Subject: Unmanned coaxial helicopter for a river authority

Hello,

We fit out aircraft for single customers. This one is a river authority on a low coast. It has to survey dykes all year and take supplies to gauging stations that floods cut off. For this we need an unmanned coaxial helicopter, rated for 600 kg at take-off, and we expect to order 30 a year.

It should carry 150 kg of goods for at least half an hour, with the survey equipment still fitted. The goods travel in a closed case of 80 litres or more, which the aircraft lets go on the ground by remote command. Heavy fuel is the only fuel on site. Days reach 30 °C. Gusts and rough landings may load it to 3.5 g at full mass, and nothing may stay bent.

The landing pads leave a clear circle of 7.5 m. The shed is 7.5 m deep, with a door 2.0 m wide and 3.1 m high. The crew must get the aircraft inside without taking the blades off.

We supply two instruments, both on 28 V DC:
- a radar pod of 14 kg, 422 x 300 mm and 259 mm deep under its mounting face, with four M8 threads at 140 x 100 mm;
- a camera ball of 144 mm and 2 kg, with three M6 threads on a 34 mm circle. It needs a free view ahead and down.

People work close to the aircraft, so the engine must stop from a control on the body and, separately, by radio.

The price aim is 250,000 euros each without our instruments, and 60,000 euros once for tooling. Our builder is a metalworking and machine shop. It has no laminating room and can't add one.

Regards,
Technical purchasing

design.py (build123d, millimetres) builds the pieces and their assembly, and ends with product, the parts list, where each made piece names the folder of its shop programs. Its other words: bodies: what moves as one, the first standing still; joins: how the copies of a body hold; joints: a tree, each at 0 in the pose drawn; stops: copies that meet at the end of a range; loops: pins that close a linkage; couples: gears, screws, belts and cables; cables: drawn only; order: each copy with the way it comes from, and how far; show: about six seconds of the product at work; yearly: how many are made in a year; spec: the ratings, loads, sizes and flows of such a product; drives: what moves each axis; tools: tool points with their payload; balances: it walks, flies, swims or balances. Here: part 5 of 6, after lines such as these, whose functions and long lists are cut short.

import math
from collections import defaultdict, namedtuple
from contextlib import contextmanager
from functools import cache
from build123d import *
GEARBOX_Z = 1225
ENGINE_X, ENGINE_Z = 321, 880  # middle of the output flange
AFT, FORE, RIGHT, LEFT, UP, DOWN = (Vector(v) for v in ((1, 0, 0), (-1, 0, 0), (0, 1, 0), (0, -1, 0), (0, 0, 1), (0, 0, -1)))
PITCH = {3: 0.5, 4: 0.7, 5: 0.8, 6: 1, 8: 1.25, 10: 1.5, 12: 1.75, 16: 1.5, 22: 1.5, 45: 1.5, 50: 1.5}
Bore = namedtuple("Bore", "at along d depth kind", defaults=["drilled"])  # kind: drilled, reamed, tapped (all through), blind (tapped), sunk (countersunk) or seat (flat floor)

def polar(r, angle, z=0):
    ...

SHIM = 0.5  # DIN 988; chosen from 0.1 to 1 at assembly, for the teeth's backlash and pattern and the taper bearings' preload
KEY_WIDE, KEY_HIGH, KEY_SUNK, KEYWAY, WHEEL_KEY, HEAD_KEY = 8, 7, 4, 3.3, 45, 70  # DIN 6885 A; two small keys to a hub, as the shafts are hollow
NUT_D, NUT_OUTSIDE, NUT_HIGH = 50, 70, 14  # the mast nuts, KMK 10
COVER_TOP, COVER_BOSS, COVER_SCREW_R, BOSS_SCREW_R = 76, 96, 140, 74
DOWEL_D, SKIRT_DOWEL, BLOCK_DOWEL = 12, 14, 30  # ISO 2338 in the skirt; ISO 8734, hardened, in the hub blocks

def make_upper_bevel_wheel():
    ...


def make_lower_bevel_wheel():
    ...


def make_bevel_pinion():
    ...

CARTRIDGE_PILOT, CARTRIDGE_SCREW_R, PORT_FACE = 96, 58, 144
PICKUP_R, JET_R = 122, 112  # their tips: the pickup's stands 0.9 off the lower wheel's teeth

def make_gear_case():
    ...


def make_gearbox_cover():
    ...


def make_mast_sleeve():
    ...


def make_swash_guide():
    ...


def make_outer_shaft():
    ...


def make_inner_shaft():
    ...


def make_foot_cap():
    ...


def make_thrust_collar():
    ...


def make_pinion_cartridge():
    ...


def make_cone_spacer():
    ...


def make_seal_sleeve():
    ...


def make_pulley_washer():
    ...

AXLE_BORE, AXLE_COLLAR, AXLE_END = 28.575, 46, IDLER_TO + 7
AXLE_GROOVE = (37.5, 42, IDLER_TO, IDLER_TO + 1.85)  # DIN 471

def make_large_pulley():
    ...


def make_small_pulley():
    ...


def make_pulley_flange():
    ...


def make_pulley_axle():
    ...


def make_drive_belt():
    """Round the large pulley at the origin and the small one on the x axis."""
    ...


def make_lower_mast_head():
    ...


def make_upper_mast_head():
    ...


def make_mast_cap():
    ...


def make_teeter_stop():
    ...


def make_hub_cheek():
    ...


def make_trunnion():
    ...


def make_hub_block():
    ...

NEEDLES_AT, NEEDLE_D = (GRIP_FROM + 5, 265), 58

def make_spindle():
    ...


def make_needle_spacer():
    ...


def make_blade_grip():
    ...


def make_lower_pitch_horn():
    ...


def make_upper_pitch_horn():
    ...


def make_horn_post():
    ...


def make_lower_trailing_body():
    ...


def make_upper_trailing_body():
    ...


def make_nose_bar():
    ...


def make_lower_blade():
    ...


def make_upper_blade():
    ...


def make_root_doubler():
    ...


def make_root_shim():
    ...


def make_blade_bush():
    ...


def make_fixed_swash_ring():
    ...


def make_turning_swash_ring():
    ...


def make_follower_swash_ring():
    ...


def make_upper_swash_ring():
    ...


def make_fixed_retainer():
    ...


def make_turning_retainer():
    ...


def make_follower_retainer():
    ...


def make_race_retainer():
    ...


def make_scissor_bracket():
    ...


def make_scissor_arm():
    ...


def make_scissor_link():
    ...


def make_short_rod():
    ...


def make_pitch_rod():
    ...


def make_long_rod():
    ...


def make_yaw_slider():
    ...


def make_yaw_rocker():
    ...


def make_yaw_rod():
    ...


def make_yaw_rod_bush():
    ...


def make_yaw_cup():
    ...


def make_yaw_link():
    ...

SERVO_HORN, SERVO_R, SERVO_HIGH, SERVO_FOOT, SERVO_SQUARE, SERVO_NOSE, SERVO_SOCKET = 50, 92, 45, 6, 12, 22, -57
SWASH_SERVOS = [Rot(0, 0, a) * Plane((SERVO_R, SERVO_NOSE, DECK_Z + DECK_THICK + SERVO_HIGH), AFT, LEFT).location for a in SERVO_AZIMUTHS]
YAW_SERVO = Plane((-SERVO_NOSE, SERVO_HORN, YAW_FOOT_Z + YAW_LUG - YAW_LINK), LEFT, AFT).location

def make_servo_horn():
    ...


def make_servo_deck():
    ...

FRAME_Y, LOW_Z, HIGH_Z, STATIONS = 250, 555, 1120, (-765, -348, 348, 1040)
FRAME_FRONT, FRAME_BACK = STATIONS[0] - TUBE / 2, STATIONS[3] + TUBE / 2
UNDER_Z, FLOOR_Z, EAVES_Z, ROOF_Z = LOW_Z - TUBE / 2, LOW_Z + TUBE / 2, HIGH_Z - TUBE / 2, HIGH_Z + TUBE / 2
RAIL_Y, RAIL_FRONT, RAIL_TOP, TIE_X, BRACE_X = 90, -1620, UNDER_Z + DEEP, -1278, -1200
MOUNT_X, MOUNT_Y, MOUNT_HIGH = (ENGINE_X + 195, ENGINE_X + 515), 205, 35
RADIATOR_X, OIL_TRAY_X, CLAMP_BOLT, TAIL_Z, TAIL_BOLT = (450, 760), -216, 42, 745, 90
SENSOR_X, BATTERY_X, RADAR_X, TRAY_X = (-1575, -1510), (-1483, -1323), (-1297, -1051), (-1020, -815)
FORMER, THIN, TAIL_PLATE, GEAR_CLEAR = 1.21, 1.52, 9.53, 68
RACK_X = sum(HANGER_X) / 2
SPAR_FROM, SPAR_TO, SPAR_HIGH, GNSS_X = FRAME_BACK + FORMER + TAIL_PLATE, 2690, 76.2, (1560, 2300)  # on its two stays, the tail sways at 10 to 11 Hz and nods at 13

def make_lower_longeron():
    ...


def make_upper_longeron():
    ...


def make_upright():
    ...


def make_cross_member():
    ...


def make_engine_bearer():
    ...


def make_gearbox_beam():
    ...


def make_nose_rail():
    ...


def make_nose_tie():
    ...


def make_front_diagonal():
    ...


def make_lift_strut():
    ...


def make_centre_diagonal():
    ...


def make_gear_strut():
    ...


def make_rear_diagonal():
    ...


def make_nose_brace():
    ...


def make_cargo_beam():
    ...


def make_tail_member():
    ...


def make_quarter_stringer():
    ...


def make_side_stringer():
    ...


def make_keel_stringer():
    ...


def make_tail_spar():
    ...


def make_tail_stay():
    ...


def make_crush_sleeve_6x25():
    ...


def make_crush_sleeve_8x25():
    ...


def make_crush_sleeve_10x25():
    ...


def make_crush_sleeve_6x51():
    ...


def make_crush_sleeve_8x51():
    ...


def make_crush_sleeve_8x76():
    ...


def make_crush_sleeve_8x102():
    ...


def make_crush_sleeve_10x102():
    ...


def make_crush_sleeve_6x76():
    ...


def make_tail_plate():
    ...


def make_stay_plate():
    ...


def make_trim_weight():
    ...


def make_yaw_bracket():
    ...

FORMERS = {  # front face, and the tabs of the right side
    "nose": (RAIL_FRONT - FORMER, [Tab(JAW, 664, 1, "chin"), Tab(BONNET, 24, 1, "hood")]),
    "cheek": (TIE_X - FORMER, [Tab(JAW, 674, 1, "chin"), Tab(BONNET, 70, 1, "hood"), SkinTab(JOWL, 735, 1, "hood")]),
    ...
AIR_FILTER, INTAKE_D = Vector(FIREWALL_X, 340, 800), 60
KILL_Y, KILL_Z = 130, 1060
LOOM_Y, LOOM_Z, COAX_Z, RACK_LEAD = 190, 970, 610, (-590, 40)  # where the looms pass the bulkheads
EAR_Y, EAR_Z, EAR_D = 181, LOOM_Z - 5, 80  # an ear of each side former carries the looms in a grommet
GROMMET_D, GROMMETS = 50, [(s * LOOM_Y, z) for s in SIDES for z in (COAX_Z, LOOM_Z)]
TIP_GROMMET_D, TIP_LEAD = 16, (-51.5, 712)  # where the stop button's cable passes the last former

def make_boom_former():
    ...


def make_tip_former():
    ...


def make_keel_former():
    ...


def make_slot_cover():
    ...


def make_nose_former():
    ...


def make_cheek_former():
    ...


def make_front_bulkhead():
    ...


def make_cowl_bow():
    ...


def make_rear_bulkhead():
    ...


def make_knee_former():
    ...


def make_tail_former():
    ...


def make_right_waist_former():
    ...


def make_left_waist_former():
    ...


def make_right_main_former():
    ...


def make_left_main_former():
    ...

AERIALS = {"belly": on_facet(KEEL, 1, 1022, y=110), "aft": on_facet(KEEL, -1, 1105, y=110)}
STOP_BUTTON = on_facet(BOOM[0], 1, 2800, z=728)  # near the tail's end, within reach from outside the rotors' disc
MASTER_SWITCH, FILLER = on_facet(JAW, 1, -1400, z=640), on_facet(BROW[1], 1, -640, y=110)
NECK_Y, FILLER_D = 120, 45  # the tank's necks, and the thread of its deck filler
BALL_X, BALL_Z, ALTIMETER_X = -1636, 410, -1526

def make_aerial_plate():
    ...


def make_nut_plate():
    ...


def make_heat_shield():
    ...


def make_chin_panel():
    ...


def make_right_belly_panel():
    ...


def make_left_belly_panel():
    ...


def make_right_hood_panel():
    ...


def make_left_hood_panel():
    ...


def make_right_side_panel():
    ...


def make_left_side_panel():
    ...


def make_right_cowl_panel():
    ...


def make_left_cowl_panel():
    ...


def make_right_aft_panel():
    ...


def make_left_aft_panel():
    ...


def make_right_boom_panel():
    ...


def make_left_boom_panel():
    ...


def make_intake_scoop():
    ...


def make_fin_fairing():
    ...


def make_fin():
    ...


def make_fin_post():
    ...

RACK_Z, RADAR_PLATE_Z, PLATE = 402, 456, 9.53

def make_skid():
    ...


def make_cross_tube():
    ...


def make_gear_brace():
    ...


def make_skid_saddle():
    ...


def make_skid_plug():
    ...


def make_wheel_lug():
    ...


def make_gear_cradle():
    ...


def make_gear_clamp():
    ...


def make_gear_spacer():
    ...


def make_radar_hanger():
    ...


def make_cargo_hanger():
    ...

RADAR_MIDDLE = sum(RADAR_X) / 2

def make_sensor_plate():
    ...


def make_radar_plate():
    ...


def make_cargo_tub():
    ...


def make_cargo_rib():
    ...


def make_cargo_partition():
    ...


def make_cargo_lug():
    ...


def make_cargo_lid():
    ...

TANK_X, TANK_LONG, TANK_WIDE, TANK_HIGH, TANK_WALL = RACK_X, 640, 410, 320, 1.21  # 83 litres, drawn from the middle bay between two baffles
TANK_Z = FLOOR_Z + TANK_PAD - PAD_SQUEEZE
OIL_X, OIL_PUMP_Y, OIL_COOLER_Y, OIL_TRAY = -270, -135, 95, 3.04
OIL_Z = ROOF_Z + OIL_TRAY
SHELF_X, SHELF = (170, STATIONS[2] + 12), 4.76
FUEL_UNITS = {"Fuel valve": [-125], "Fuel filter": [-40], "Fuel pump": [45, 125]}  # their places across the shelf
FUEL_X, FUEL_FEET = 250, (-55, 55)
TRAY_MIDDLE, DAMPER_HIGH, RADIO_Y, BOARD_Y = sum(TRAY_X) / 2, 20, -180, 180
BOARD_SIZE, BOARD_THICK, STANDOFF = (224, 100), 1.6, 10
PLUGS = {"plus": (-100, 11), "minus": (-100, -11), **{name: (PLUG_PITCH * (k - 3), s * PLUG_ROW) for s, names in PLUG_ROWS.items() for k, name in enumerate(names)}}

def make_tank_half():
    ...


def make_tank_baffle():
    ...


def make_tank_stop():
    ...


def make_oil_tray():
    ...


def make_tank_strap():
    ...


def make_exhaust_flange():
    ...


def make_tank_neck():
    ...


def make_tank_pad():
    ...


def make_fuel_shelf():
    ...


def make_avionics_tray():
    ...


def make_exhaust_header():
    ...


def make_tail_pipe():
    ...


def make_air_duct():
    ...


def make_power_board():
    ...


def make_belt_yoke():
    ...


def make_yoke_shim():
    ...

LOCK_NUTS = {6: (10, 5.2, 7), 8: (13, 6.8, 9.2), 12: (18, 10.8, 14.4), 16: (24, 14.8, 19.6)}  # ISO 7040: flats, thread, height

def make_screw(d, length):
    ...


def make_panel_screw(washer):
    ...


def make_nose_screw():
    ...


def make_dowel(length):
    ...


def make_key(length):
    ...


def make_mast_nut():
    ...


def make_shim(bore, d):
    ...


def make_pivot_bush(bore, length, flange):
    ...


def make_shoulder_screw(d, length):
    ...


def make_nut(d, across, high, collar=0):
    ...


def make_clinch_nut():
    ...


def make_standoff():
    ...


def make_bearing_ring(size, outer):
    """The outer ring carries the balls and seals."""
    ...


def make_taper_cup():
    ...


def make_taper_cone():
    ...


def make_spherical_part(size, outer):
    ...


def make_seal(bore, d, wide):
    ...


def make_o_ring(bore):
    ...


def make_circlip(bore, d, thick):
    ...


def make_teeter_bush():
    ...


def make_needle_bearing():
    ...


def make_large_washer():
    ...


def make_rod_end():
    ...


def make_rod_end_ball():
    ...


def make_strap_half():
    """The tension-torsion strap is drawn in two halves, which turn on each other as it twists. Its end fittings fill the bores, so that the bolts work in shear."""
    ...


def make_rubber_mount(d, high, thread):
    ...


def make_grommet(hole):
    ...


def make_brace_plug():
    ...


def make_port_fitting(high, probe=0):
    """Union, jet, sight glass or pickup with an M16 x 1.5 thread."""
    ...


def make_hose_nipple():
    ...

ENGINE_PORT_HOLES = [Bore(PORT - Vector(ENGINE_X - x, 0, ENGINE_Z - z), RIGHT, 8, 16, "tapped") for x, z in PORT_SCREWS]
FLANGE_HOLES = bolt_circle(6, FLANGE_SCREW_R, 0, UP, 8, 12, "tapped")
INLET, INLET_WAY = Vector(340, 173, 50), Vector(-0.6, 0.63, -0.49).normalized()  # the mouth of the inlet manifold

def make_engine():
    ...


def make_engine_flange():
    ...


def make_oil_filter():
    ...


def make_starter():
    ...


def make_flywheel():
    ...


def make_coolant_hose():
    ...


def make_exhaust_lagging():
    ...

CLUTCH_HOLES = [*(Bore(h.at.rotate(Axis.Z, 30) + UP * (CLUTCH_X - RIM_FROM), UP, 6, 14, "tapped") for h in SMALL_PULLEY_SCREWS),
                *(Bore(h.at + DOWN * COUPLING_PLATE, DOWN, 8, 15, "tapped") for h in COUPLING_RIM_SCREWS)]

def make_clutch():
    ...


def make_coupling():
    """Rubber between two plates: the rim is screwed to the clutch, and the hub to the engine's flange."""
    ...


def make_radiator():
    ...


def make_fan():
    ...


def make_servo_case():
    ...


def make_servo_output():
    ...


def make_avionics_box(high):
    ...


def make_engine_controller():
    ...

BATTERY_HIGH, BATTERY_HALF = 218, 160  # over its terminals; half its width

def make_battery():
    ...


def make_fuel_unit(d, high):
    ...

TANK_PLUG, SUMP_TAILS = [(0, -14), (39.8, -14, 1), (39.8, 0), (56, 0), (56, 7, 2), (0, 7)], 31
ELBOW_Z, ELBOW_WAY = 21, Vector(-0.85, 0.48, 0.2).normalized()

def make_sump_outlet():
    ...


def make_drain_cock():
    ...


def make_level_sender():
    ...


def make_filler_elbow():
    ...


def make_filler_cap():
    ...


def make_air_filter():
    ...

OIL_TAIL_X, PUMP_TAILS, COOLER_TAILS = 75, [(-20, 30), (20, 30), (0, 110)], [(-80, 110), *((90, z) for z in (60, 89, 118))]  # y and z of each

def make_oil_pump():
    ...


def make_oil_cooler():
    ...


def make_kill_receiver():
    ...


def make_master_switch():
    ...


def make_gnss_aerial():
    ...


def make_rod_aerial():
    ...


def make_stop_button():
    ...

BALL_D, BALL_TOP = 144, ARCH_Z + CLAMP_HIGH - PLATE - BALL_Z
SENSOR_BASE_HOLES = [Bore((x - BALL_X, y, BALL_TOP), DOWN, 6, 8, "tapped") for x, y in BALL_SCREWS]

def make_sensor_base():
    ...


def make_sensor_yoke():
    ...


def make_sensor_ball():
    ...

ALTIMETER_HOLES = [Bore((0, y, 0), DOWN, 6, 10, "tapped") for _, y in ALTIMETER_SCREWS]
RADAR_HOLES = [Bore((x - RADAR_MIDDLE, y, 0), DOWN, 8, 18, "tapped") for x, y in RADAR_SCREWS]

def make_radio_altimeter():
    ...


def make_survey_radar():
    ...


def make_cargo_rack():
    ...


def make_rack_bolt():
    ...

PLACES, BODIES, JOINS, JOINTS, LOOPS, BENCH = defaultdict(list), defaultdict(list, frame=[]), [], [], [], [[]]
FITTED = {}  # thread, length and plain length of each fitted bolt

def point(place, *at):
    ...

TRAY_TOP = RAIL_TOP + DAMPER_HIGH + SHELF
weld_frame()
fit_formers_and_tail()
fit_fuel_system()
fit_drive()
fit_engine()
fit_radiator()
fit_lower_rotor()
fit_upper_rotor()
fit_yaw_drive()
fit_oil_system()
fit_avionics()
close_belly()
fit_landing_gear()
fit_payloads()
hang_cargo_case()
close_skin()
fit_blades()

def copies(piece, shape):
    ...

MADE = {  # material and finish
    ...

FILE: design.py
    ("alloy steel 42CrMo4", "blackened steel"): ["Inner shaft", "Outer shaft", "Thrust collar", "Seal sleeve", "Cone spacer", "Pulley washer", "Pulley axle", "Teeter stop"],
    ("alloy steel 42CrMo4", "#c4c6c8 paint"): ["Cross tube"],
    ("alloy steel 42CrMo4", "zinc steel"): ["Spindle", "Trunnion"],
    ("case-hardening steel 16MnCr5", "ground steel"): ["Bevel pinion", "Upper bevel wheel", "Lower bevel wheel"],
    ("stainless steel 304", "stainless steel"): ["Blade bush", "Root shim", "Tank strap", "Exhaust flange", "Yoke shim"],
    ("stainless steel 304", "black paint"): ["Exhaust header", "Tail pipe"],
    ("stainless steel 304", "white paint"): ["Heat shield"],
    ("alloy steel 42CrMo4", "black paint"): ["Root doubler"],
    ("ASA", "white plastic"): ["Chin panel", *(f"{hand} {zone} panel" for zone in ("belly", "hood", "side", "cowl", "aft", "boom") for hand in ("Right", "Left")), "Intake scoop"],
    ("PA12", "white paint"): ["Fin fairing"],
    ("PA12", "#b4c2cc paint"): ["Fin"],
    ("ash", "#26262a paint"): ["Lower blade", "Upper blade"],
    ("cedar", "#26262a paint"): ["Lower trailing body", "Upper trailing body"],
    ("brass C360", "#26262a paint"): ["Nose bar"],
    ("acetal (POM)", "white plastic"): ["Yaw rod bush"],
    ("rubber NBR", "black rubber"): ["Tank pad"],
    ("FR4", "green plastic"): ["Power board"]}


def tapped(holes, male=False):
    return [{"male": male, "d": h.d, "pitch": PITCH[h.d], "from": Vector(h.at), "to": Vector(h.at) + h.along * h.depth} for h in holes]


def unit(name, material, finish, grams, threads=(), **more):
    return {"bought": name, "material": material, "finish": finish, "grams": grams, **({"threads": threads} if threads else {}), **more}


def stud(d, length, z=0, pitch=None):
    return [{**thread, "pitch": pitch or PITCH[d]} for thread in tapped([Bore((0, 0, z), DOWN, d, length)], male=True)]


COARSE = {**PITCH, 16: 2}
ENGINE = "heavy-fuel aero engine, 3 cylinders, common rail, 112 kW at 4650 rpm, with starter and 28 V 100 A alternator"
SERVO = "redundant rotary servo 28 V 3 A, 35 N m, 60 N m peak, two CAN ports"
GIMBAL = "two-axis day and thermal camera gimbal 144 mm with its servo motors, 28 V 20 W"
COOLER = "brushless fan motor 28 V 1200 W with its driver, 380 mm fan, plenum, radiator 430 x 460 and header tank"
RACK = "cargo release rack 200 kg with its linear actuator, 28 V 30 W"
ROD_END = "aircraft rod end, male M8, bore 8, lined, 16 kN"
BEARING_UNITS = {"6014": ("sealed ball bearing 6014 C4, 70 x 110 x 20", 600), "6310": ("ball bearing 6310 C4, 50 x 110 x 27", 1050), "61910": ("sealed ball bearing 61910, 50 x 72 x 12", 130),
                 "6200": ("sealed ball bearing 6200, 10 x 30 x 9", 32), "K14008": ("thin section bearing 140 x 156 x 8, four-point, sealed", 160),
                 "K10008": ("thin section bearing 100 x 116 x 8, four-point, sealed", 116), "32008": ("taper roller bearing 32008 X, 40 x 68 x 19", 270),
                 "6008": ("sealed ball bearing 6008 C4, 40 x 68 x 15", 190), "GE80": ("spherical plain bearing GE80, 80 x 120 x 55, lined bore", 2200), "GE50": ("spherical plain bearing GE50, 50 x 75 x 35, lined bore", 540)}
BOUGHT = {
    **{name: {"bought": f"ISO4762 {name.split()[1]}"} for name in PLACES if name.startswith("Screw")},
    **{f"Lock nut M{d}": {"bought": f"ISO7040 M{d}"} for d in LOCK_NUTS},
    **{f"Bearing {size} {ring}": unit(name, "bearing steel", "ground steel", grams * share) for size, (name, grams) in BEARING_UNITS.items()
       for ring, share in zip(("outer", "inner") if size == "32008" else ("inner", "outer"), (0.35, 0.65))},
    "Jam nut M8": {"bought": "ISO4035 M8"},
    "Clinch nut": {"bought": "CLINCH M5"},
    "Large washer": unit("large washer ISO7093 M8, 24 x 2", "steel", "zinc steel", 6),
    "Nose screw": {"bought": "ISO10642 M5x50"},
    "Skirt dowel": {"bought": f"ISO2338 {DOWEL_D}x{SKIRT_DOWEL}"},
    "Block dowel": unit(f"hardened dowel pin {DOWEL_D} m6 x {BLOCK_DOWEL}, steel, ISO 8734", "bearing steel", "ground steel", 26),
    **{name: unit(f"close-tolerance aircraft bolt M{d} x {length}, socket head, plain for {plain}, 12.9, zinc flake", "steel", "zinc steel", round(0.0062 * d * d * (length + 1.8 * d)), stud(d, length - plain, -plain, COARSE[d]))
       for name, (d, length, plain) in FITTED.items()},
    **{f"Key {length}": unit(f"parallel key DIN 6885 A {KEY_WIDE} x {KEY_HIGH} x {length}", "steel C45", "bright steel", round(0.42 * length)) for length in (WHEEL_KEY, HEAD_KEY)},
    **{f"Shim {bore}": unit(f"shim ring DIN 988 {bore} x {d} x {SHIM}", "steel", "bright steel", grams) for bore, d, grams in ((40, 50, 3), (50, 62, 4), (70, 90, 10))},
    "Mast nut": unit("slotted lock nut KMK 10, M50 x 1.5, with locking insert", "steel", "blackened steel", 180, tapped([Bore((0, 0, 0), UP, NUT_D, NUT_HIGH)])),
    "Scissor bush": unit("flanged composite bush 8 x 10 x 7.5, flange 15", "steel with bronze and PTFE lining", "tin-plated steel", 2.3),
    "Lever bush": unit("flanged composite bush 10 x 12 x 7, flange 18", "steel with bronze and PTFE lining", "tin-plated steel", 2.9),
    "Skin screw": unit("flanged button head socket screw M5 x 10, ISO 7380-2, white head", "stainless steel", "white paint", 3, stud(5, 10)),
    **{name: {"bought": f"ORING {name.split()[1]}x2", "material": "rubber FKM"} for name in PLACES if name.startswith("O-ring")},
    "Yaw pin": unit("shoulder screw 8 x 60, M6, 12.9", "steel", "blackened steel", 31, stud(6, 11)),
    "Panel screw": unit("button head socket screw M5 x 10 with captive washer 20", "stainless steel", "stainless steel", 5, stud(5, 10)),
    "Scissor pin": unit("shoulder screw 8 x 30, M6, ISO 7379, stainless", "stainless steel", "stainless steel", 19, stud(6, 11)),
    "Lever pin": unit("shoulder screw 10 x 16, M8, ISO 7379, stainless", "stainless steel", "stainless steel", 24, stud(8, 13)),
    "Standoff": unit("hexagon standoff M4 x 10, male and female", "brass", "nickel", 4, [*stud(4, 6), *tapped([Bore((0, 0, STANDOFF), DOWN, 4, 8)])]),
    "Rod end": unit(ROD_END, "zinc steel", "zinc steel", 24, stud(8, 25, -17)),
    "Rod end ball": unit(ROD_END, "bearing steel", "chrome", 10.3),
    "Teeter bush": unit("flanged composite bush 25 x 28 x 16.5, flange 35", "steel with bronze and PTFE lining", "tin-plated steel", 19),
    "Needle bearing": unit("drawn cup needle bearing HK5020, 50 x 58 x 20", "bearing steel", "bright steel", 70),
    **{f"Strap {end} half": unit("wire-wound tension-torsion strap, 229 between pins, 150 kN", "steel", "yellow plastic", 200) for end in ("inner", "outer")},
    "Mast seal": unit("rotary shaft seal 70 x 90 x 10, metal case, fkm", "rubber FKM", "black rubber", 55),
    "Foot seal": unit("rotary shaft seal 60 x 80 x 8, metal case, fkm", "rubber FKM", "black rubber", 40),
    "Input seal": unit("rotary shaft seal 50 x 68 x 8, metal case, fkm", "rubber FKM", "black rubber", 28),
    "Grip seal": unit("rotary shaft seal 50 x 58 x 4, nbr", "rubber NBR", "black rubber", 5),
    "Guide circlip": unit("shaft circlip DIN 471 80 x 2.5", "spring steel", "blackened steel", 27, flexible=True),
    "Wheel circlip": unit("shaft circlip DIN 471 70 x 2.5", "spring steel", "blackened steel", 22, flexible=True),
    "Mast circlip": unit("shaft circlip DIN 471 50 x 2", "spring steel", "blackened steel", 10, flexible=True),
    "Axle circlip": unit("shaft circlip DIN 471 40 x 1.75", "spring steel", "blackened steel", 6, flexible=True),
    "Neck circlip": unit("bore circlip DIN 472 72 x 2.5", "spring steel", "blackened steel", 18, flexible=True),
    "Cup circlip": unit("bore circlip DIN 472 30 x 1.2", "spring steel", "blackened steel", 2, flexible=True),
    "Grommet": unit("open cable grommet for a 50 mm hole", "rubber EPDM", "black rubber", 6),
    "Tip grommet": unit("open cable grommet for a 16 mm hole", "rubber EPDM", "black rubber", 2),
    "Brace plug": unit("ribbed end plug for tube 25.4 x 2.4", "LDPE", "grey plastic", 3),
    "Oil outlet": unit("hose union M16 x 1.5 with chip magnet and sealing ring", "steel", "zinc steel", 35, stud(16, 12)),
    "Oil jet": unit("oil spray nozzle M16 x 1.5 with hose tail, 3 l/min", "brass", "brass", 45, stud(16, 12)),
    "Hose nipple": unit("hose nipple M8", "brass", "brass", 8, stud(8, 7)),
    "Oil pump": unit("dry-sump oil pump 28 V 150 W, 8 l/min, with 2 l tank, filter and pressure sensor", "aluminium", "aluminium", 2600),
    "Oil cooler": unit("oil cooler 220 x 220 with its guarded fan 28 V 80 W", "aluminium", "black paint", 1700),
    "Air filter": unit("engine air filter 120 x 200 with flange, 8 m3/min", "PA6", "black plastic", 650),
    "Kill receiver": unit("flight termination receiver with its own cell and aerial, one closed contact 28 V 2 A", "ABS", "black plastic", 120),
    "Master switch": unit("key switch 22 mm, one-piece body, 28 V 10 A", "PA6", "black plastic", 60, stud(22, 13)),
    "Loom grommet": unit("open cable grommet for an 80 mm hole", "rubber EPDM", "black rubber", 10),
    "Exhaust lagging": unit("basalt exhaust wrap, 50 wide, four layers, 800 C", "fabric", "black fabric", 250),
    "Breather": unit("filler plug with breather M16 x 1.5", "steel", "zinc steel", 45, stud(16, 12)),
    "Sight glass": unit("oil sight glass M16 x 1.5", "brass", "brass", 25, stud(16, 12)),
    "Speed pickup": unit("Hall speed and oil temperature sensor M16 x 1.5, probe 22, 5 V", "stainless steel", "stainless steel", 60, stud(16, 12)),
    "Engine": unit(ENGINE, "aluminium", "aluminium", 76000, tapped(ENGINE_PORT_HOLES)),
    "Engine flange": unit(ENGINE, "steel", "blackened steel", 2400, tapped(FLANGE_HOLES)),
    "Oil filter": unit(ENGINE, "steel", "white paint", 700),
    "Starter": unit(ENGINE, "steel", "black paint", 2600),
    "Flywheel": unit(ENGINE, "steel", "blackened steel", 7000),
    "Coolant hose": unit(ENGINE, "silicone", "#8a2f24 plastic", 150),
    "Clutch": unit("flange-mounted centrifugal clutch with sprag freewheel and bearings of its own, 300 N m", "steel", "blackened steel", 5200, tapped(CLUTCH_HOLES)),
    "Drive belt": unit("toothed belt 8M-1440-62, carbon cords", "rubber", "black rubber", 420, flexible=True),
    "Coupling": unit("highly flexible rubber coupling 176 x 34, 400 N m, 6000 rpm, for offsets of 1.5 mm radial, 3 mm axial and 2 degrees", "steel", "black rubber", 2400),
    "Engine mount": unit("bonded vibration mount 60 x 35, two tapped holes M10", "steel", "black rubber", 260, tapped([Bore((0, 0, 0), UP, 10, 10), Bore((0, 0, MOUNT_HIGH), DOWN, 10, 10)])),
    "Damper": unit("bonded vibration mount 25 x 20, two tapped holes M6", "steel", "black rubber", 25, tapped([Bore((0, 0, 0), UP, 6, 6), Bore((0, 0, DAMPER_HIGH), DOWN, 6, 6)])),
    "Radiator": unit(COOLER, "aluminium", "dark grey paint", 9800),
    "Fan": unit(COOLER, "PA6", "black plastic", 600),
    "Engine controller": unit("engine control unit 28 V 8 A, two CAN ports", "aluminium", "aluminium", 1100),
    "Fuel valve": unit("fuel shut-off solenoid valve 28 V 8 W, normally closed", "aluminium", "black paint", 300),
    "Fuel filter": unit("fuel filter with water trap", "aluminium", "aluminium", 400),
    "Fuel pump": unit("fuel lift pump 28 V 50 W", "aluminium", "aluminium", 550),
    "Filler cap": unit("deck filler M45 x 1.5 with vented cap and hose tail 32", "aluminium", "white paint", 150, stud(FILLER_D, 16)),
    "Filler nut": unit("panel nut M45 x 1.5", "PA6", "grey plastic", 8, tapped([Bore((0, 0, 0), UP, FILLER_D, 7)])),
    "Filler elbow": unit("weld-in tank elbow 40 with hose tail 32", "aluminium", "aluminium", 90),
    "Drain cock": unit("weld-in tank drain 40 with push-to-drain cock", "aluminium", "aluminium", 80),
    "Level sender": unit("capacitive fuel level sender 330, expanding plug 40, 5 V", "aluminium", "aluminium", 140),
    "Sump outlet": unit("weld-in tank outlet 40 with strainer, feed and return tails", "aluminium", "aluminium", 100),
    "Servo case": unit(SERVO, "aluminium", "black paint", 1150),
    "Servo output": unit(SERVO, "steel", "stainless steel", 60, tapped([Bore((0, 0, 15.8), DOWN, 5, 11.8)])),
    "Battery": unit("sealed lead aircraft battery 24 V 25 Ah with master contactor and fuses: bus 60 A, fan 60 A, alternator 125 A, starter 400 A", "ABS", "dark grey plastic", 24000),
    "Autopilot": unit("autopilot with three inertial units, air data and satellite receiver, 28 V 15 W", "aluminium", "black paint", 1100),
    "Data radio": unit("two-band data radio 28 V 40 W", "aluminium", "grey paint", 900),
    "Satellite aerial": unit("satellite navigation aerial 76 mm", "ABS", "white plastic", 150, tapped([Bore((0, 0, 0), UP, 6, 16)])),
    "Rod aerial": unit("omnidirectional rod aerial 400 mm, M12 stud", "PVC", "black plastic", 220, stud(12, 14)),
    "Aerial nut": {"bought": "ISO4035 M12"},
    "Stop button": unit("emergency stop button 22 mm, one-piece body, 2 NC, 28 V 10 A", "PA6", "red plastic", 56, stud(22, 13)),
    "Button nut": unit("panel nut M22 x 1.5", "PA6", "grey plastic", 4, tapped([Bore((0, 0, 0), UP, 22, 6)])),
    "Sensor base": unit(GIMBAL, "aluminium", "light grey paint", 300, tapped(SENSOR_BASE_HOLES)),
    "Sensor yoke": unit(GIMBAL, "aluminium", "light grey paint", 600),
    "Sensor ball": unit(GIMBAL, "aluminium", "light grey paint", 1100),
    "Radio altimeter": unit("radio altimeter 28 V 8 W", "aluminium", "light grey paint", 400, tapped(ALTIMETER_HOLES)),
    "Survey radar": unit("survey radar pod 28 V 150 W", "aluminium", "black paint", 14000, tapped(RADAR_HOLES)),
    "Cargo rack": unit(RACK, "aluminium", "black paint", 4100),
    "Rack bolt": unit(RACK, "steel", "stainless steel", 400)}

# ---------------------------------------------------------------- Cables and hoses
def cable(d, *corners, finish="black rubber"):
    """A run along straight lines, with each corner rounded."""
    corners = [Vector(c) for c in corners]
    legs = [b - a for a, b in zip(corners, corners[1:])]
    through = [(corners[0], legs[0])]
    for corner, before, after in zip(corners[1:], legs, legs[1:]):
        room = min(6 * d, before.length * (0.9 if before is legs[0] else 0.48), after.length * (0.9 if after is legs[-1] else 0.48))
        through += [(corner - before.normalized() * room, before), (corner + after.normalized() * room, after)]
    return {"d": d, "finish": finish, "through": [["frame", at, way.normalized()] for at, way in (*through, (corners[-1], legs[-1]))]}


def outlet(name, z):
    """From a plug of the power board up to the height z."""
    x, y = PLUGS[name]
    return [(TRAY_MIDDLE + x, BOARD_Y + y, height) for height in (TRAY_TOP + STANDOFF + BOARD_THICK, z)]


def loom(name, lane, x):
    """From the power board along the right side, over the tank, to x."""
    y, z = LOOM_Y - 11 * (lane % 4), LOOM_Z + 14 * (lane // 4)
    return [*outlet(name, z - 110), (STATIONS[0] + 60, y, z), (x, y, z)]


def socket(box_y, high, k, out):
    return [(TRAY_MIDDLE + 74 + x, box_y + 22 * k, TRAY_TOP + high - 18) for x in (0, out)]


def servo_lead(place):
    return [point(place, x, 0, SERVO_SOCKET) for x in (85, 38)]


def terminal(side, z):
    return [(sum(BATTERY_X) / 2 + 60, side * 40, height) for height in (RAIL_TOP + BATTERY_HIGH, z)]


def hose_tail(y, side):
    return [(FUEL_X + side * 12, y, z) for z in (FLOOR_Z + SHELF + FUEL_HIGH[y] + 16, 770)]


def oil_tail(middle, tail, out):
    return [(OIL_X + OIL_TAIL_X + x, middle + tail[0], OIL_Z + tail[1]) for x in (0, out)]


FUEL_HIGH = dict(zip((y for ys in FUEL_UNITS.values() for y in ys), (70, 130, 120, 120)))
ECU_PLUG_X, BILGE_Z, COOLER_Z, SENSOR_TOP = FRAME_BACK + FORMER + 52, 526, ROOF_Z + DAMPER_HIGH + 68, BALL_Z + BALL_TOP
SUMP_PORT, SUMP_Z = polar(110, -135, GEARBOX_Z - COVER_TOP - 20), TANK_Z - 22 - SUMP_TAILS
ELBOW = Vector(TANK_X, -NECK_Y, TANK_Z + TANK_HIGH + 22 + ELBOW_Z)
# Main bus, 28 V: alternator 100 A and battery 24 V 25 Ah, whose contactor the master switch closes; 42 A to the power board's M5 terminals, and 43 A straight to the fan's driver.
# Engine bus, 28 V 12 A: from the main bus through the contacts of relays K1 and K2 in series; it feeds the engine controller, the pumps and the fuel valve.
# The stop button breaks K1's coil, and the kill receiver K2's. One cable brings both coil circuits aft; the button's pair branches off at the receiver's plug, and does not pass through the receiver.
# Each load of the board has a fuse, a keyed plug and a cable of its own:
#   four servos, 3 A each and 6 A at peak, with their own drivers and encoders, and the engine controller, on two CAN lines that loop through each of them;
#   gimbal, radar and cargo rack on a third line; altimeter and radio on serial pairs; oil pump and oil cooler, 8 A, with the oil pressure signal.
# The engine controller drives injectors and starter solenoid through the engine loom; the starter's current comes straight from the battery.
# The gearbox's speed pickup, the level sender and both satellite aerials go to the autopilot, both rod aerials to the radio.
# The leads' plugs, their ties and the hoses' clips are not drawn
CABLES = [
    *(cable(8, *terminal(s, 855 + 5 * s), (-1230, BOARD_Y + 11 * s, 855 + 5 * s), *outlet(pole, 855 + 5 * s)[::-1], finish=f"{colour} rubber") for s, pole, colour in ((1, "plus", "red"), (-1, "minus", "black"))),
    *(cable(8, *terminal(s, 884 + 5 * s), (-1230, -165, 884 + 5 * s), (-850, -165, LOOM_Z + 5 * s), (410, -165 + 6 * s, LOOM_Z + 5 * s), (410, -165 + 6 * s, COOLER_Z), finish=f"{colour} rubber")
      for s, colour in ((1, "red"), (-1, "black"))),  # fan
    cable(10, *terminal(1, 872), (-1230, 200, 872), (-850, 203, LOOM_Z - 25), (410, 203, LOOM_Z - 25), (450, 140, 790), (ENGINE_X + 230, 140, 790), finish="red rubber"),  # alternator
    cable(10, *terminal(1, 868), (-1230, -200, 868), (-850, -203, LOOM_Z - 25), (420, -203, LOOM_Z - 25), (470, -220, 700), (ENGINE_X + 415, -220, 666), (ENGINE_X + 415, -175, 666), finish="red rubber"),  # starter
    cable(10, *terminal(-1, 855), (-1230, -188, 855), (-850, -188, LOOM_Z - 25), (410, -188, LOOM_Z - 25), (410, -120, 830), (410, -120, ENGINE_Z - 128)),  # engine earth
    cable(5, MASTER_SWITCH.offset(-45).origin, MASTER_SWITCH.offset(-80).origin, (sum(BATTERY_X) / 2, BATTERY_HALF, 685)),
    cable(9, *loom("engine", 0, 1160), (1160, 30, LOOM_Z), (ECU_PLUG_X, 30, LOOM_Z)),
    cable(12, (ECU_PLUG_X, -30, LOOM_Z), (1160, -30, LOOM_Z), (1160, -LOOM_Y, LOOM_Z), (ENGINE_X + 495, -LOOM_Y, LOOM_Z), (ENGINE_X + 495, -LOOM_Y, 1043), (ENGINE_X + 495, -88, 1043)),  # engine loom
    cable(5, *loom("stop", 1, 1125), (1125, KILL_Y + 12, KILL_Z), (FRAME_BACK + FORMER + 26, KILL_Y + 12, KILL_Z)),
    cable(5, (FRAME_BACK + FORMER + 26, KILL_Y - 12, KILL_Z), (1185, KILL_Y - 12, KILL_Z), (1185, -110, KILL_Z), (1400, -90, 740), (FORMERS["tip"][0], *TIP_LEAD), (2720, -46, 712),
          STOP_BUTTON.offset(-75).origin, STOP_BUTTON.offset(-45).origin),  # along the left of the tail spar
    cable(8, *loom("oil", 2, -420), (-420, OIL_PUMP_Y, 1070), (-420, OIL_PUMP_Y, OIL_Z + 45), (OIL_X - 65, OIL_PUMP_Y, OIL_Z + 45)),
    cable(6, (OIL_X - 20, OIL_PUMP_Y + 62, OIL_Z + 112), (OIL_X - 20, OIL_COOLER_Y - 100, OIL_Z + 112)),  # on to the oil cooler's fan
    cable(5, *socket(0, 62, 1, 110), (-600, NECK_Y - 15, TANK_Z + TANK_HIGH + 28), (-320, NECK_Y - 15, TANK_Z + TANK_HIGH + 28), (TANK_X - 28, NECK_Y, TANK_Z + TANK_HIGH + 28)),  # level sender
    cable(7, *loom("fuel", 3, 185), (185, 125, 620), (FUEL_X - 26, 125, 620)),
    *(cable(5, (FUEL_X + 26, 125, z), (FUEL_X + 55, 125, z), (FUEL_X + 55, y, z), (FUEL_X + r, y, z)) for y, r, z in ((45, 26, 630), (-125, 22, 615))),  # second pump, valve
    cable(7, *loom("swash servo 1", 4, 30), (30, 205, 1090), (30, 205, 1300), *servo_lead(SWASH_SERVOS[0])),
    cable(7, *loom("swash servo 2", 7, -185), (-185, -30, 1060), (-185, -30, 1300), *servo_lead(SWASH_SERVOS[1])),
    cable(7, *loom("swash servo 3", 5, 90), (90, -190, 1040), (90, -190, 1300), *servo_lead(SWASH_SERVOS[2])),
    cable(7, *loom("yaw servo", 6, -195), (-195, -35, LOOM_Z), *servo_lead(YAW_SERVO)),
    cable(5, *socket(0, 62, 1, 110), (-600, 172, LOOM_Z - 14), (-300, 172, LOOM_Z - 14), (-200, 218, LOOM_Z - 14), (0, 215, 1080), (0, 215, GEARBOX_Z - 42), (0, PORT_FACE + 34, GEARBOX_Z - 42)),  # speed pickup
    cable(6, *outlet("autopilot", 730), (-800, 60, 730), *socket(0, 62, 0, 45)[::-1]),
    cable(6, *outlet("radio", 750), (-800, -120, 750), *socket(RADIO_Y, 44, 1, 45)[::-1]),
    cable(6, *outlet("gimbal", 715), (-1200, 176, 715), (-1540, 176, 715), (-1580, 0, 715), (BALL_X, 0, 715), (BALL_X, 0, SENSOR_TOP)),
    cable(6, *outlet("altimeter", 700), (-1200, 172, 700), (ALTIMETER_X, 172, 700), (ALTIMETER_X, 0, 700), (ALTIMETER_X, 0, SENSOR_TOP)),
    cable(8, *outlet("radar", 685), (RADAR_MIDDLE, 150, 685), (RADAR_MIDDLE, 0, 685), (RADAR_MIDDLE, 0, RADAR_PLATE_Z)),
    cable(6, *outlet("rack", 690), (*RACK_LEAD, 690), (*RACK_LEAD, 335), (RACK_X - 185, RACK_LEAD[1], 335)),
    cable(5, *socket(RADIO_Y, 44, 0, 140), (-620, 88, BILGE_Z), (400, 88, BILGE_Z), (AERIALS["belly"].origin.X - 6, 110, BILGE_Z)),
    cable(5, *socket(RADIO_Y, 44, -1, 140), (-620, -88, BILGE_Z), (935, -88, BILGE_Z), (990, -LOOM_Y, COAX_Z), (1090, -LOOM_Y, COAX_Z), AERIALS["aft"].offset(-70).origin, AERIALS["aft"].offset(-14).origin),
    *(cable(5, *socket(0, 62, -1, 110), (-600, LOOM_Y + 11, z), (1200, LOOM_Y + 11, z), (1400, 85, z - 160), (x, 85, TAIL_Z + 44), (x, 38, TAIL_Z + 44)) for x, z in zip(GNSS_X, (LOOM_Z - 6, LOOM_Z + 6))),
    # Fuel: filler, tank, valve, filter, both pumps (each with a bypass), high-pressure pump, and its return
    cable(38, ELBOW + ELBOW_WAY * 55, FILLER.offset(-205).origin, FILLER.offset(-55).origin),
    cable(10, (TANK_X + 45, -NECK_Y - 9, SUMP_Z), (150, -NECK_Y - 9, SUMP_Z), (150, -125, 770), *hose_tail(-125, -1)[::-1]),
    *(cable(10, *hose_tail(a, 1), *hose_tail(b, -1)[::-1]) for a, b in zip(FUEL_HIGH, list(FUEL_HIGH)[1:])),
    cable(10, *hose_tail(125, 1), (300, 125, 830), (300, 125, 1048), (300, -20, 1048), (ENGINE_X + 28, -20, 1048)),
    cable(8, (ENGINE_X + 110, -62, 990), (ENGINE_X + 110, -172, 990), (ENGINE_X + 110, -172, SUMP_Z), (200, 9 - NECK_Y, SUMP_Z), (TANK_X + 45, 9 - NECK_Y, SUMP_Z)),
    # Air: filter to inlet manifold
    cable(INTAKE_D, AIR_FILTER + AFT * 35, *(Vector(ENGINE_X, 0, ENGINE_Z) + INLET + INLET_WAY * out for out in (265, 0))),
    # Gear oil: sump and seal chamber to pump, pump to cooler, cooler to both jets and to the pinion's bearings
    cable(12, SUMP_PORT, SUMP_PORT + DOWN * 110, (-158, -115, 1019), *oil_tail(OIL_PUMP_Y, PUMP_TAILS[1], 42)[::-1]),
    cable(8, (249, 0, GEARBOX_Z - 63), (249, 0, 1120), (158, -85, 1120), (158, -85, 1034), (60, -85, 1034), (-158, -155, 1034), *oil_tail(OIL_PUMP_Y, PUMP_TAILS[0], 37)[::-1]),
    cable(10, *oil_tail(OIL_PUMP_Y, PUMP_TAILS[2], 36), *oil_tail(OIL_COOLER_Y, COOLER_TAILS[0], 36)[::-1]),
    cable(8, *oil_tail(OIL_COOLER_Y, COOLER_TAILS[1], 30), (-165, -225, 1196), (0, -225, GEARBOX_Z), (0, -PORT_FACE - 25, GEARBOX_Z)),
    cable(8, *oil_tail(OIL_COOLER_Y, COOLER_TAILS[2], 80), (0, 225, GEARBOX_Z), (0, PORT_FACE + 25, GEARBOX_Z)),
    cable(8, *oil_tail(OIL_COOLER_Y, COOLER_TAILS[3], 280), (187, 110, GEARBOX_Z), (187, 63, GEARBOX_Z)),
    # Coolant: thermostat to radiator, radiator to pump
    cable(25, (ENGINE_X + 599, -108, ENGINE_Z + 76), (ENGINE_X + 599, -108, 1040), (800, -180, 1150), (800, -180, COOLER_Z)),
    cable(25, *((ENGINE_X + 175, y, z) for y, z in ((125, COOLER_Z), (125, 1120), (175, 900), (175, 705), (78, 705))))]

if __name__ == "__main__":
    assembly = Compound(children=[
        *copies("Lower longeron", make_lower_longeron()),  # Lower longeron
        *copies("Crush sleeve 8x25", make_crush_sleeve_8x25()),  # Crush sleeve 8x25
        *copies("Cross member", make_cross_member()),  # Cross member
        *copies("Crush sleeve 6x25", make_crush_sleeve_6x25()),  # Crush sleeve 6x25
        *copies("Engine bearer", make_engine_bearer()),  # Engine bearer
        *copies("Crush sleeve 10x25", make_crush_sleeve_10x25()),  # Crush sleeve 10x25
        *copies("Upright", make_upright()),  # Upright
        *copies("Front diagonal", make_front_diagonal()),  # Front diagonal
        *copies("Gear strut", make_gear_strut()),  # Gear strut
        *copies("Rear diagonal", make_rear_diagonal()),  # Rear diagonal
        *copies("Lift strut", make_lift_strut()),  # Lift strut
        *copies("Centre diagonal", make_centre_diagonal()),  # Centre diagonal
        *copies("Upper longeron", make_upper_longeron()),  # Upper longeron
        *copies("Gearbox beam", make_gearbox_beam()),  # Gearbox beam
        *copies("Crush sleeve 8x102", make_crush_sleeve_8x102()),  # Crush sleeve 8x102
        *copies("Crush sleeve 10x102", make_crush_sleeve_10x102()),  # Crush sleeve 10x102
        *copies("Tail member", make_tail_member()),  # Tail member
        *copies("Crush sleeve 8x51", make_crush_sleeve_8x51()),  # Crush sleeve 8x51
        *copies("Nose rail", make_nose_rail()),  # Nose rail
        *copies("Crush sleeve 6x51", make_crush_sleeve_6x51()),  # Crush sleeve 6x51
        *copies("Nose brace", make_nose_brace()),  # Nose brace
        *copies("Nose tie", make_nose_tie()),  # Nose tie
        *copies("Front bulkhead", make_front_bulkhead()),  # Front bulkhead
        *copies("Cheek former", make_cheek_former()),  # Cheek former
        *copies("Nose former", make_nose_former()),  # Nose former
        *copies("Trim weight", make_trim_weight()),  # Trim weight
        *copies("Cowl bow", make_cowl_bow()),  # Cowl bow
        *copies("Keel former", make_keel_former()),  # Keel former
        *copies("Rear bulkhead", make_rear_bulkhead()),  # Rear bulkhead
        *copies("Tail spar", make_tail_spar()),  # Tail spar
        *copies("Crush sleeve 6x76", make_crush_sleeve_6x76()),  # Crush sleeve 6x76
        *copies("Tail plate", make_tail_plate()),  # Tail plate
        *copies("Tail stay", make_tail_stay()),  # Tail stay
        *copies("Stay plate", make_stay_plate()),  # Stay plate
        *copies("Knee former", make_knee_former()),  # Knee former
        *copies("Boom former", make_boom_former()),  # Boom former
        *copies("Tail former", make_tail_former()),  # Tail former
        *copies("Tip former", make_tip_former()),  # Tip former
        *copies("Fin post", make_fin_post()),  # Fin post
        *copies("Tank pad", make_tank_pad()),  # Tank pad
        *copies("Cargo hanger", make_cargo_hanger()),  # Cargo hanger
        *copies("Tank half", make_tank_half()),  # Tank half
        *copies("Tank baffle", make_tank_baffle()),  # Tank baffle

        *copies("Tank stop", make_tank_stop()),  # Tank stop
        *copies("Tank neck", make_tank_neck()),  # Tank neck
        *copies("Tank strap", make_tank_strap()),  # Tank strap
        *copies("Fuel shelf", make_fuel_shelf()),  # Fuel shelf
        *copies("Pulley flange", make_pulley_flange()),  # Pulley flange
        *copies("Small pulley", make_small_pulley()),  # Small pulley
        *copies("Exhaust header", make_exhaust_header()),  # Exhaust header
        *copies("Exhaust flange", make_exhaust_flange()),  # Exhaust flange
        *copies("Inner shaft", make_inner_shaft()),  # Inner shaft
        *copies("Lower bevel wheel", make_lower_bevel_wheel()),  # Lower bevel wheel
        *copies("Gearbox cover", make_gearbox_cover()),  # Gearbox cover
        *copies("Foot cap", make_foot_cap()),  # Foot cap
        *copies("Thrust collar", make_thrust_collar()),  # Thrust collar
        *copies("Yaw rod bush", make_yaw_rod_bush()),  # Yaw rod bush
        *copies("Gear case", make_gear_case()),  # Gear case
        *copies("Outer shaft", make_outer_shaft()),  # Outer shaft
        *copies("Upper bevel wheel", make_upper_bevel_wheel()),  # Upper bevel wheel
        *copies("Mast sleeve", make_mast_sleeve()),  # Mast sleeve
        *copies("Swash guide", make_swash_guide()),  # Swash guide
        *copies("Servo deck", make_servo_deck()),  # Servo deck
        *copies("Bevel pinion", make_bevel_pinion()),  # Bevel pinion
        *copies("Cone spacer", make_cone_spacer()),  # Cone spacer
        *copies("Pinion cartridge", make_pinion_cartridge()),  # Pinion cartridge
        *copies("Seal sleeve", make_seal_sleeve()),  # Seal sleeve
        *copies("Large pulley", make_large_pulley()),  # Large pulley
        *copies("Pulley washer", make_pulley_washer()),  # Pulley washer
        *copies("Pulley axle", make_pulley_axle()),  # Pulley axle
        *copies("Belt yoke", make_belt_yoke()),  # Belt yoke
        *copies("Yoke shim", make_yoke_shim()),  # Yoke shim
        *copies("Air duct", make_air_duct()),  # Air duct
        *copies("Scissor bracket", make_scissor_bracket()),  # Scissor bracket
        *copies("Servo horn", make_servo_horn()),  # Servo horn
        *copies("Fixed swash ring", make_fixed_swash_ring()),  # Fixed swash ring
        *copies("Turning swash ring", make_turning_swash_ring()),  # Turning swash ring
        *copies("Fixed retainer", make_fixed_retainer()),  # Fixed retainer
        *copies("Turning retainer", make_turning_retainer()),  # Turning retainer
        *copies("Scissor link", make_scissor_link()),  # Scissor link
        *copies("Scissor arm", make_scissor_arm()),  # Scissor arm
        *copies("Short rod", make_short_rod()),  # Short rod
        *copies("Lower mast head", make_lower_mast_head()),  # Lower mast head
        *copies("Teeter stop", make_teeter_stop()),  # Teeter stop
        *copies("Hub cheek", make_hub_cheek()),  # Hub cheek
        *copies("Hub block", make_hub_block()),  # Hub block
        *copies("Spindle", make_spindle()),  # Spindle
        *copies("Blade grip", make_blade_grip()),  # Blade grip
        *copies("Needle spacer", make_needle_spacer()),  # Needle spacer
        *copies("Lower pitch horn", make_lower_pitch_horn()),  # Lower pitch horn
        *copies("Horn post", make_horn_post()),  # Horn post
        *copies("Trunnion", make_trunnion()),  # Trunnion
        *copies("Pitch rod", make_pitch_rod()),  # Pitch rod
        *copies("Upper swash ring", make_upper_swash_ring()),  # Upper swash ring
        *copies("Follower swash ring", make_follower_swash_ring()),  # Follower swash ring
        *copies("Race retainer", make_race_retainer()),  # Race retainer
        *copies("Follower retainer", make_follower_retainer()),  # Follower retainer
        *copies("Long rod", make_long_rod()),  # Long rod
        *copies("Yaw slider", make_yaw_slider()),  # Yaw slider
        *copies("Yaw rod", make_yaw_rod()),  # Yaw rod
        *copies("Upper mast head", make_upper_mast_head()),  # Upper mast head
        *copies("Upper pitch horn", make_upper_pitch_horn()),  # Upper pitch horn
        *copies("Mast cap", make_mast_cap()),  # Mast cap
        *copies("Yaw rocker", make_yaw_rocker()),  # Yaw rocker
        *copies("Yaw cup", make_yaw_cup()),  # Yaw cup
        *copies("Yaw bracket", make_yaw_bracket()),  # Yaw bracket
        *copies("Yaw link", make_yaw_link()),  # Yaw link
        *copies("Oil tray", make_oil_tray()),  # Oil tray
        *copies("Avionics tray", make_avionics_tray()),  # Avionics tray
        *copies("Power board", make_power_board()),  # Power board
        *copies("Right waist former", make_right_waist_former()),  # Right waist former
        *copies("Left waist former", make_left_waist_former()),  # Left waist former
        *copies("Right main former", make_right_main_former()),  # Right main former
        *copies("Left main former", make_left_main_former()),  # Left main former
        *copies("Slot cover", make_slot_cover()),  # Slot cover
        *copies("Chin panel", make_chin_panel()),  # Chin panel
        *copies("Right belly panel", make_right_belly_panel()),  # Right belly panel
        *copies("Side stringer", make_side_stringer()),  # Side stringer
        *copies("Quarter stringer", make_quarter_stringer()),  # Quarter stringer
        *copies("Keel stringer", make_keel_stringer()),  # Keel stringer
        *copies("Aerial plate", make_aerial_plate()),  # Aerial plate
        *copies("Nut plate", make_nut_plate()),  # Nut plate
        *copies("Left belly panel", make_left_belly_panel()),  # Left belly panel
        *copies("Skid", make_skid()),  # Skid
        *copies("Skid saddle", make_skid_saddle()),  # Skid saddle
        *copies("Wheel lug", make_wheel_lug()),  # Wheel lug
        *copies("Skid plug", make_skid_plug()),  # Skid plug
        *copies("Cross tube", make_cross_tube()),  # Cross tube
        *copies("Gear brace", make_gear_brace()),  # Gear brace
        *copies("Gear cradle", make_gear_cradle()),  # Gear cradle
        *copies("Gear clamp", make_gear_clamp()),  # Gear clamp
        *copies("Gear spacer", make_gear_spacer()),  # Gear spacer
        *copies("Sensor plate", make_sensor_plate()),  # Sensor plate
        *copies("Radar plate", make_radar_plate()),  # Radar plate
        *copies("Radar hanger", make_radar_hanger()),  # Radar hanger
        *copies("Cargo lid", make_cargo_lid()),  # Cargo lid
        *copies("Cargo beam", make_cargo_beam()),  # Cargo beam
        *copies("Crush sleeve 8x76", make_crush_sleeve_8x76()),  # Crush sleeve 8x76
        *copies("Cargo lug", make_cargo_lug()),  # Cargo lug
        *copies("Cargo tub", make_cargo_tub()),  # Cargo tub
        *copies("Cargo rib", make_cargo_rib()),  # Cargo rib
        *copies("Cargo partition", make_cargo_partition()),  # Cargo partition
        *copies("Right boom panel", make_right_boom_panel()),  # Right boom panel
        *copies("Left boom panel", make_left_boom_panel()),  # Left boom panel
        *copies("Right aft panel", make_right_aft_panel()),  # Right aft panel
        *copies("Left aft panel", make_left_aft_panel()),  # Left aft panel
        *copies("Right cowl panel", make_right_cowl_panel()),  # Right cowl panel
        *copies("Left cowl panel", make_left_cowl_panel()),  # Left cowl panel
        *copies("Right side panel", make_right_side_panel()),  # Right side panel
        *copies("Left side panel", make_left_side_panel()),  # Left side panel
        *copies("Right hood panel", make_right_hood_panel()),  # Right hood panel
        *copies("Left hood panel", make_left_hood_panel()),  # Left hood panel
        *copies("Intake scoop", make_intake_scoop()),  # Intake scoop
        *copies("Heat shield", make_heat_shield()),  # Heat shield
        *copies("Tail pipe", make_tail_pipe()),  # Tail pipe
        *copies("Fin fairing", make_fin_fairing()),  # Fin fairing
        *copies("Fin", make_fin()),  # Fin
        *copies("Lower blade", make_lower_blade()),  # Lower blade
        *copies("Nose bar", make_nose_bar()),  # Nose bar
        *copies("Lower trailing body", make_lower_trailing_body()),  # Lower trailing body
        *copies("Blade bush", make_blade_bush()),  # Blade bush
        *copies("Root doubler", make_root_doubler()),  # Root doubler
        *copies("Root shim", make_root_shim()),  # Root shim
        *copies("Upper blade", make_upper_blade()),  # Upper blade
        *copies("Upper trailing body", make_upper_trailing_body()),  # Upper trailing body
        *copies("Clinch nut", make_clinch_nut()),  # Clinch nut
        *copies("Lock nut M6", make_nut(6, *LOCK_NUTS[6])),  # Lock nut M6
        *copies("Lock nut M8", make_nut(8, *LOCK_NUTS[8])),  # Lock nut M8
        *copies("Engine controller", make_engine_controller()),  # Engine controller
        *copies("Grommet", make_grommet(GROMMET_D)),  # Grommet
        *copies("Tip grommet", make_grommet(TIP_GROMMET_D)),  # Tip grommet
        *copies("Kill receiver", make_kill_receiver()),  # Kill receiver
        *copies("Satellite aerial", make_gnss_aerial()),  # Satellite aerial
        *copies("Sump outlet", make_sump_outlet()),  # Sump outlet
        *copies("Drain cock", make_drain_cock()),  # Drain cock
        *copies("Level sender", make_level_sender()),  # Level sender
        *copies("Filler elbow", make_filler_elbow()),  # Filler elbow
        *copies("Fuel valve", make_fuel_unit(44, 70)),  # Fuel valve
        *copies("Fuel filter", make_fuel_unit(70, 130)),  # Fuel filter
        *copies("Fuel pump", make_fuel_unit(52, 120)),  # Fuel pump
        *copies("Engine mount", make_rubber_mount(60, MOUNT_HIGH, 10)),  # Engine mount
        *copies("Engine", make_engine()),  # Engine
        *copies("Engine flange", make_engine_flange()),  # Engine flange
        *copies("Coolant hose", make_coolant_hose()),  # Coolant hose
        *copies("Oil filter", make_oil_filter()),  # Oil filter
        *copies("Starter", make_starter()),  # Starter
        *copies("Flywheel", make_flywheel()),  # Flywheel
        *copies("Clutch", make_clutch()),  # Clutch
        *copies("Coupling", make_coupling()),  # Coupling
        *copies("Bearing 6008 inner", make_bearing_ring("6008", outer=False)),  # Bearing 6008 inner
        *copies("Bearing 6008 outer", make_bearing_ring("6008", outer=True)),  # Bearing 6008 outer
        *copies("Exhaust lagging", make_exhaust_lagging()),  # Exhaust lagging
        *copies("Mast circlip", make_circlip(47, 57, 2)),  # Mast circlip
        *copies("Key 45", make_key(WHEEL_KEY)),  # Key 45
        *copies("Shim 50", make_shim(50, 62)),  # Shim 50
        *copies("Bearing 6310 inner", make_bearing_ring("6310", outer=False)),  # Bearing 6310 inner
        *copies("Bearing 6310 outer", make_bearing_ring("6310", outer=True)),  # Bearing 6310 outer
        *copies("Oil outlet", make_port_fitting(20)),  # Oil outlet
        *copies("O-ring 256", make_o_ring(256)),  # O-ring 256
        *copies("O-ring 110", make_o_ring(110)),  # O-ring 110
        *copies("Foot seal", make_seal(60, 80, 8)),  # Foot seal
        *copies("O-ring 50", make_o_ring(50)),  # O-ring 50
        *copies("Mast nut", make_mast_nut()),  # Mast nut
        *copies("Bearing 6014 inner", make_bearing_ring("6014", outer=False)),  # Bearing 6014 inner
        *copies("Bearing 6014 outer", make_bearing_ring("6014", outer=True)),  # Bearing 6014 outer
        *copies("Shim 70", make_shim(70, 90)),  # Shim 70
        *copies("Wheel circlip", make_circlip(67, 80, 2.5)),  # Wheel circlip
        *copies("Breather", make_port_fitting(22)),  # Breather
        *copies("Mast seal", make_seal(70, 90, 10)),  # Mast seal
        *copies("Shim 40", make_shim(40, 50)),  # Shim 40
        *copies("Bearing 32008 inner", make_taper_cone()),  # Bearing 32008 inner
        *copies("Bearing 32008 outer", make_taper_cup()),  # Bearing 32008 outer
        *copies("O-ring 93", make_o_ring(93)),  # O-ring 93
        *copies("Input seal", make_seal(50, 68, 8)),  # Input seal
        *copies("O-ring 40", make_o_ring(40)),  # O-ring 40
        *copies("Hose nipple", make_hose_nipple()),  # Hose nipple
        *copies("Speed pickup", make_port_fitting(34, PORT_FACE - PICKUP_R)),  # Speed pickup
        *copies("Sight glass", make_port_fitting(11)),  # Sight glass
        *copies("Oil jet", make_port_fitting(25, PORT_FACE - JET_R)),  # Oil jet
        *copies("Drive belt", make_drive_belt()),  # Drive belt
        *copies("Axle circlip", make_circlip(AXLE_GROOVE[0], AXLE_COLLAR, 1.75)),  # Axle circlip
        *copies("Damper", make_rubber_mount(25, DAMPER_HIGH, 6)),  # Damper
        *copies("Radiator", make_radiator()),  # Radiator
        *copies("Fan", make_fan()),  # Fan
        *copies("Scissor bush", make_pivot_bush(8, 7.5, 15)),  # Scissor bush
        *copies("Servo case", make_servo_case()),  # Servo case
        *copies("Servo output", make_servo_output()),  # Servo output
        *copies("Panel screw", make_panel_screw(20)),  # Panel screw
        *copies("Bearing GE80 inner", make_spherical_part("GE80", outer=False)),  # Bearing GE80 inner
        *copies("Bearing GE80 outer", make_spherical_part("GE80", outer=True)),  # Bearing GE80 outer
        *copies("Bearing K14008 inner", make_bearing_ring("K14008", outer=False)),  # Bearing K14008 inner
        *copies("Bearing K14008 outer", make_bearing_ring("K14008", outer=True)),  # Bearing K14008 outer
        *copies("Guide circlip", make_circlip(76.5, 91, 2.5)),  # Guide circlip
        *copies("Rod end", make_rod_end()),  # Rod end
        *copies("Rod end ball", make_rod_end_ball()),  # Rod end ball
        *copies("Jam nut M8", make_nut(8, 13, 4)),  # Jam nut M8
        *copies("Scissor pin", make_shoulder_screw(8, 30)),  # Scissor pin
        *copies("Teeter bush", make_teeter_bush()),  # Teeter bush
        *copies("Skirt dowel", make_dowel(SKIRT_DOWEL)),  # Skirt dowel
        *copies("Bearing 61910 inner", make_bearing_ring("61910", outer=False)),  # Bearing 61910 inner
        *copies("Bearing 61910 outer", make_bearing_ring("61910", outer=True)),  # Bearing 61910 outer
        *copies("Neck circlip", make_circlip(64, 75, 2.5)),  # Neck circlip
        *copies("Block dowel", make_dowel(BLOCK_DOWEL)),  # Block dowel
        *copies("Strap inner half", make_strap_half()),  # Strap inner half
        *copies("Strap outer half", make_strap_half()),  # Strap outer half
        *copies("Lock nut M16", make_nut(16, *LOCK_NUTS[16])),  # Lock nut M16
        *copies("Needle bearing", make_needle_bearing()),  # Needle bearing
        *copies("Grip seal", make_seal(50, NEEDLE_D, 4)),  # Grip seal
        *copies("Bearing GE50 inner", make_spherical_part("GE50", outer=False)),  # Bearing GE50 inner
        *copies("Bearing GE50 outer", make_spherical_part("GE50", outer=True)),  # Bearing GE50 outer
        *copies("Bearing K10008 inner", make_bearing_ring("K10008", outer=False)),  # Bearing K10008 inner
        *copies("Bearing K10008 outer", make_bearing_ring("K10008", outer=True)),  # Bearing K10008 outer
        *copies("Yaw pin", make_shoulder_screw(8, 60)),  # Yaw pin
        *copies("Key 70", make_key(HEAD_KEY)),  # Key 70
        *copies("Lever bush", make_pivot_bush(10, 7, 18)),  # Lever bush
        *copies("Lever pin", make_shoulder_screw(10, 16)),  # Lever pin
        *copies("Bearing 6200 inner", make_bearing_ring("6200", outer=False)),  # Bearing 6200 inner
        *copies("Bearing 6200 outer", make_bearing_ring("6200", outer=True)),  # Bearing 6200 outer
        *copies("Cup circlip", make_circlip(25, 31.4, 1.2)),  # Cup circlip
        *copies("Oil pump", make_oil_pump()),  # Oil pump
        *copies("Oil cooler", make_oil_cooler()),  # Oil cooler
        *copies("Battery", make_battery()),  # Battery
        *copies("Standoff", make_standoff()),  # Standoff
        *copies("Autopilot", make_avionics_box(62)),  # Autopilot
        *copies("Data radio", make_avionics_box(44)),  # Data radio
        *copies("Loom grommet", make_grommet(EAR_D)),  # Loom grommet
        *copies("Air filter", make_air_filter()),  # Air filter
        *copies("Master switch", make_master_switch()),  # Master switch
        *copies("Button nut", make_nut(22, 27, 6)),  # Button nut
        *copies("Rod aerial", make_rod_aerial()),  # Rod aerial
        *copies("Aerial nut", make_nut(12, 18, 6)),  # Aerial nut
        *copies("Skin screw", make_panel_screw(12)),  # Skin screw
        *copies("Brace plug", make_brace_plug()),  # Brace plug
        *copies("Sensor base", make_sensor_base()),  # Sensor base
        *copies("Sensor yoke", make_sensor_yoke()),  # Sensor yoke
        *copies("Sensor ball", make_sensor_ball()),  # Sensor ball
        *copies("Radio altimeter", make_radio_altimeter()),  # Radio altimeter
        *copies("Survey radar", make_survey_radar()),  # Survey radar
        *copies("Cargo rack", make_cargo_rack()),  # Cargo rack
        *copies("Rack bolt", make_rack_bolt()),  # Rack bolt
        *copies("Large washer", make_large_washer()),  # Large washer
        *copies("Stop button", make_stop_button()),  # Stop button
        *copies("Filler cap", make_filler_cap()),  # Filler cap
        *copies("Filler nut", make_nut(FILLER_D, 55, 7)),  # Filler nut
        *copies("Nose screw", make_nose_screw()),  # Nose screw
        *copies("Lock nut M12", make_nut(12, *LOCK_NUTS[12])),  # Lock nut M12
        *copies("Screw M4x8", make_screw(4, 8)),  # Screw M4x8
        *copies("Screw M4x10", make_screw(4, 10)),  # Screw M4x10
        *copies("Screw M5x10", make_screw(5, 10)),  # Screw M5x10
        *copies("Screw M5x12", make_screw(5, 12)),  # Screw M5x12
        *copies("Screw M5x16", make_screw(5, 16)),  # Screw M5x16
        *copies("Screw M5x25", make_screw(5, 25)),  # Screw M5x25
        *copies("Screw M6x10", make_screw(6, 10)),  # Screw M6x10
        *copies("Screw M6x12", make_screw(6, 12)),  # Screw M6x12
        *copies("Screw M6x16", make_screw(6, 16)),  # Screw M6x16
        *copies("Screw M6x25", make_screw(6, 25)),  # Screw M6x25
        *copies("Screw M6x30", make_screw(6, 30)),  # Screw M6x30
        *copies("Screw M6x35", make_screw(6, 35)),  # Screw M6x35
        *copies("Screw M6x40", make_screw(6, 40)),  # Screw M6x40
        *copies("Screw M6x55", make_screw(6, 55)),  # Screw M6x55
        *copies("Screw M6x65", make_screw(6, 65)),  # Screw M6x65
        *copies("Screw M6x80", make_screw(6, 80)),  # Screw M6x80
        *copies("Screw M6x90", make_screw(6, 90)),  # Screw M6x90
        *copies("Screw M8x12", make_screw(8, 12)),  # Screw M8x12
        *copies("Screw M8x16", make_screw(8, 16)),  # Screw M8x16
        *copies("Screw M8x20", make_screw(8, 20)),  # Screw M8x20
        *copies("Screw M8x25", make_screw(8, 25)),  # Screw M8x25
        *copies("Screw M8x30", make_screw(8, 30)),  # Screw M8x30
        *copies("Screw M8x40", make_screw(8, 40)),  # Screw M8x40
        *copies("Screw M8x45", make_screw(8, 45)),  # Screw M8x45
        *copies("Screw M8x55", make_screw(8, 55)),  # Screw M8x55
        *copies("Screw M8x70", make_screw(8, 70)),  # Screw M8x70
        *copies("Screw M8x75", make_screw(8, 75)),  # Screw M8x75
        *copies("Screw M8x80", make_screw(8, 80)),  # Screw M8x80
        *copies("Screw M8x100", make_screw(8, 100)),  # Screw M8x100
        *copies("Screw M8x130", make_screw(8, 130)),  # Screw M8x130
        *copies("Screw M8x140", make_screw(8, 140)),  # Screw M8x140
        *copies("Screw M10x25", make_screw(10, 25)),  # Screw M10x25
        *copies("Screw M10x30", make_screw(10, 30)),  # Screw M10x30
        *copies("Screw M10x35", make_screw(10, 35)),  # Screw M10x35
        *copies("Screw M10x130", make_screw(10, 130)),  # Screw M10x130
        *copies("Screw M12x25", make_screw(12, 25)),  # Screw M12x25
        *copies("Fitted bolt M8x70", make_screw(8, 70)),  # Fitted bolt M8x70
        *copies("Fitted bolt M12x100", make_screw(12, 100)),  # Fitted bolt M12x100
        *copies("Fitted bolt M16x90", make_screw(16, 90)),  # Fitted bolt M16x90
        *copies("Fitted bolt M16x105", make_screw(16, 105)),  # Fitted bolt M16x105
    ])

SERVOS = [*(f"swash servo {k + 1}" for k in range(3)), "yaw servo"]
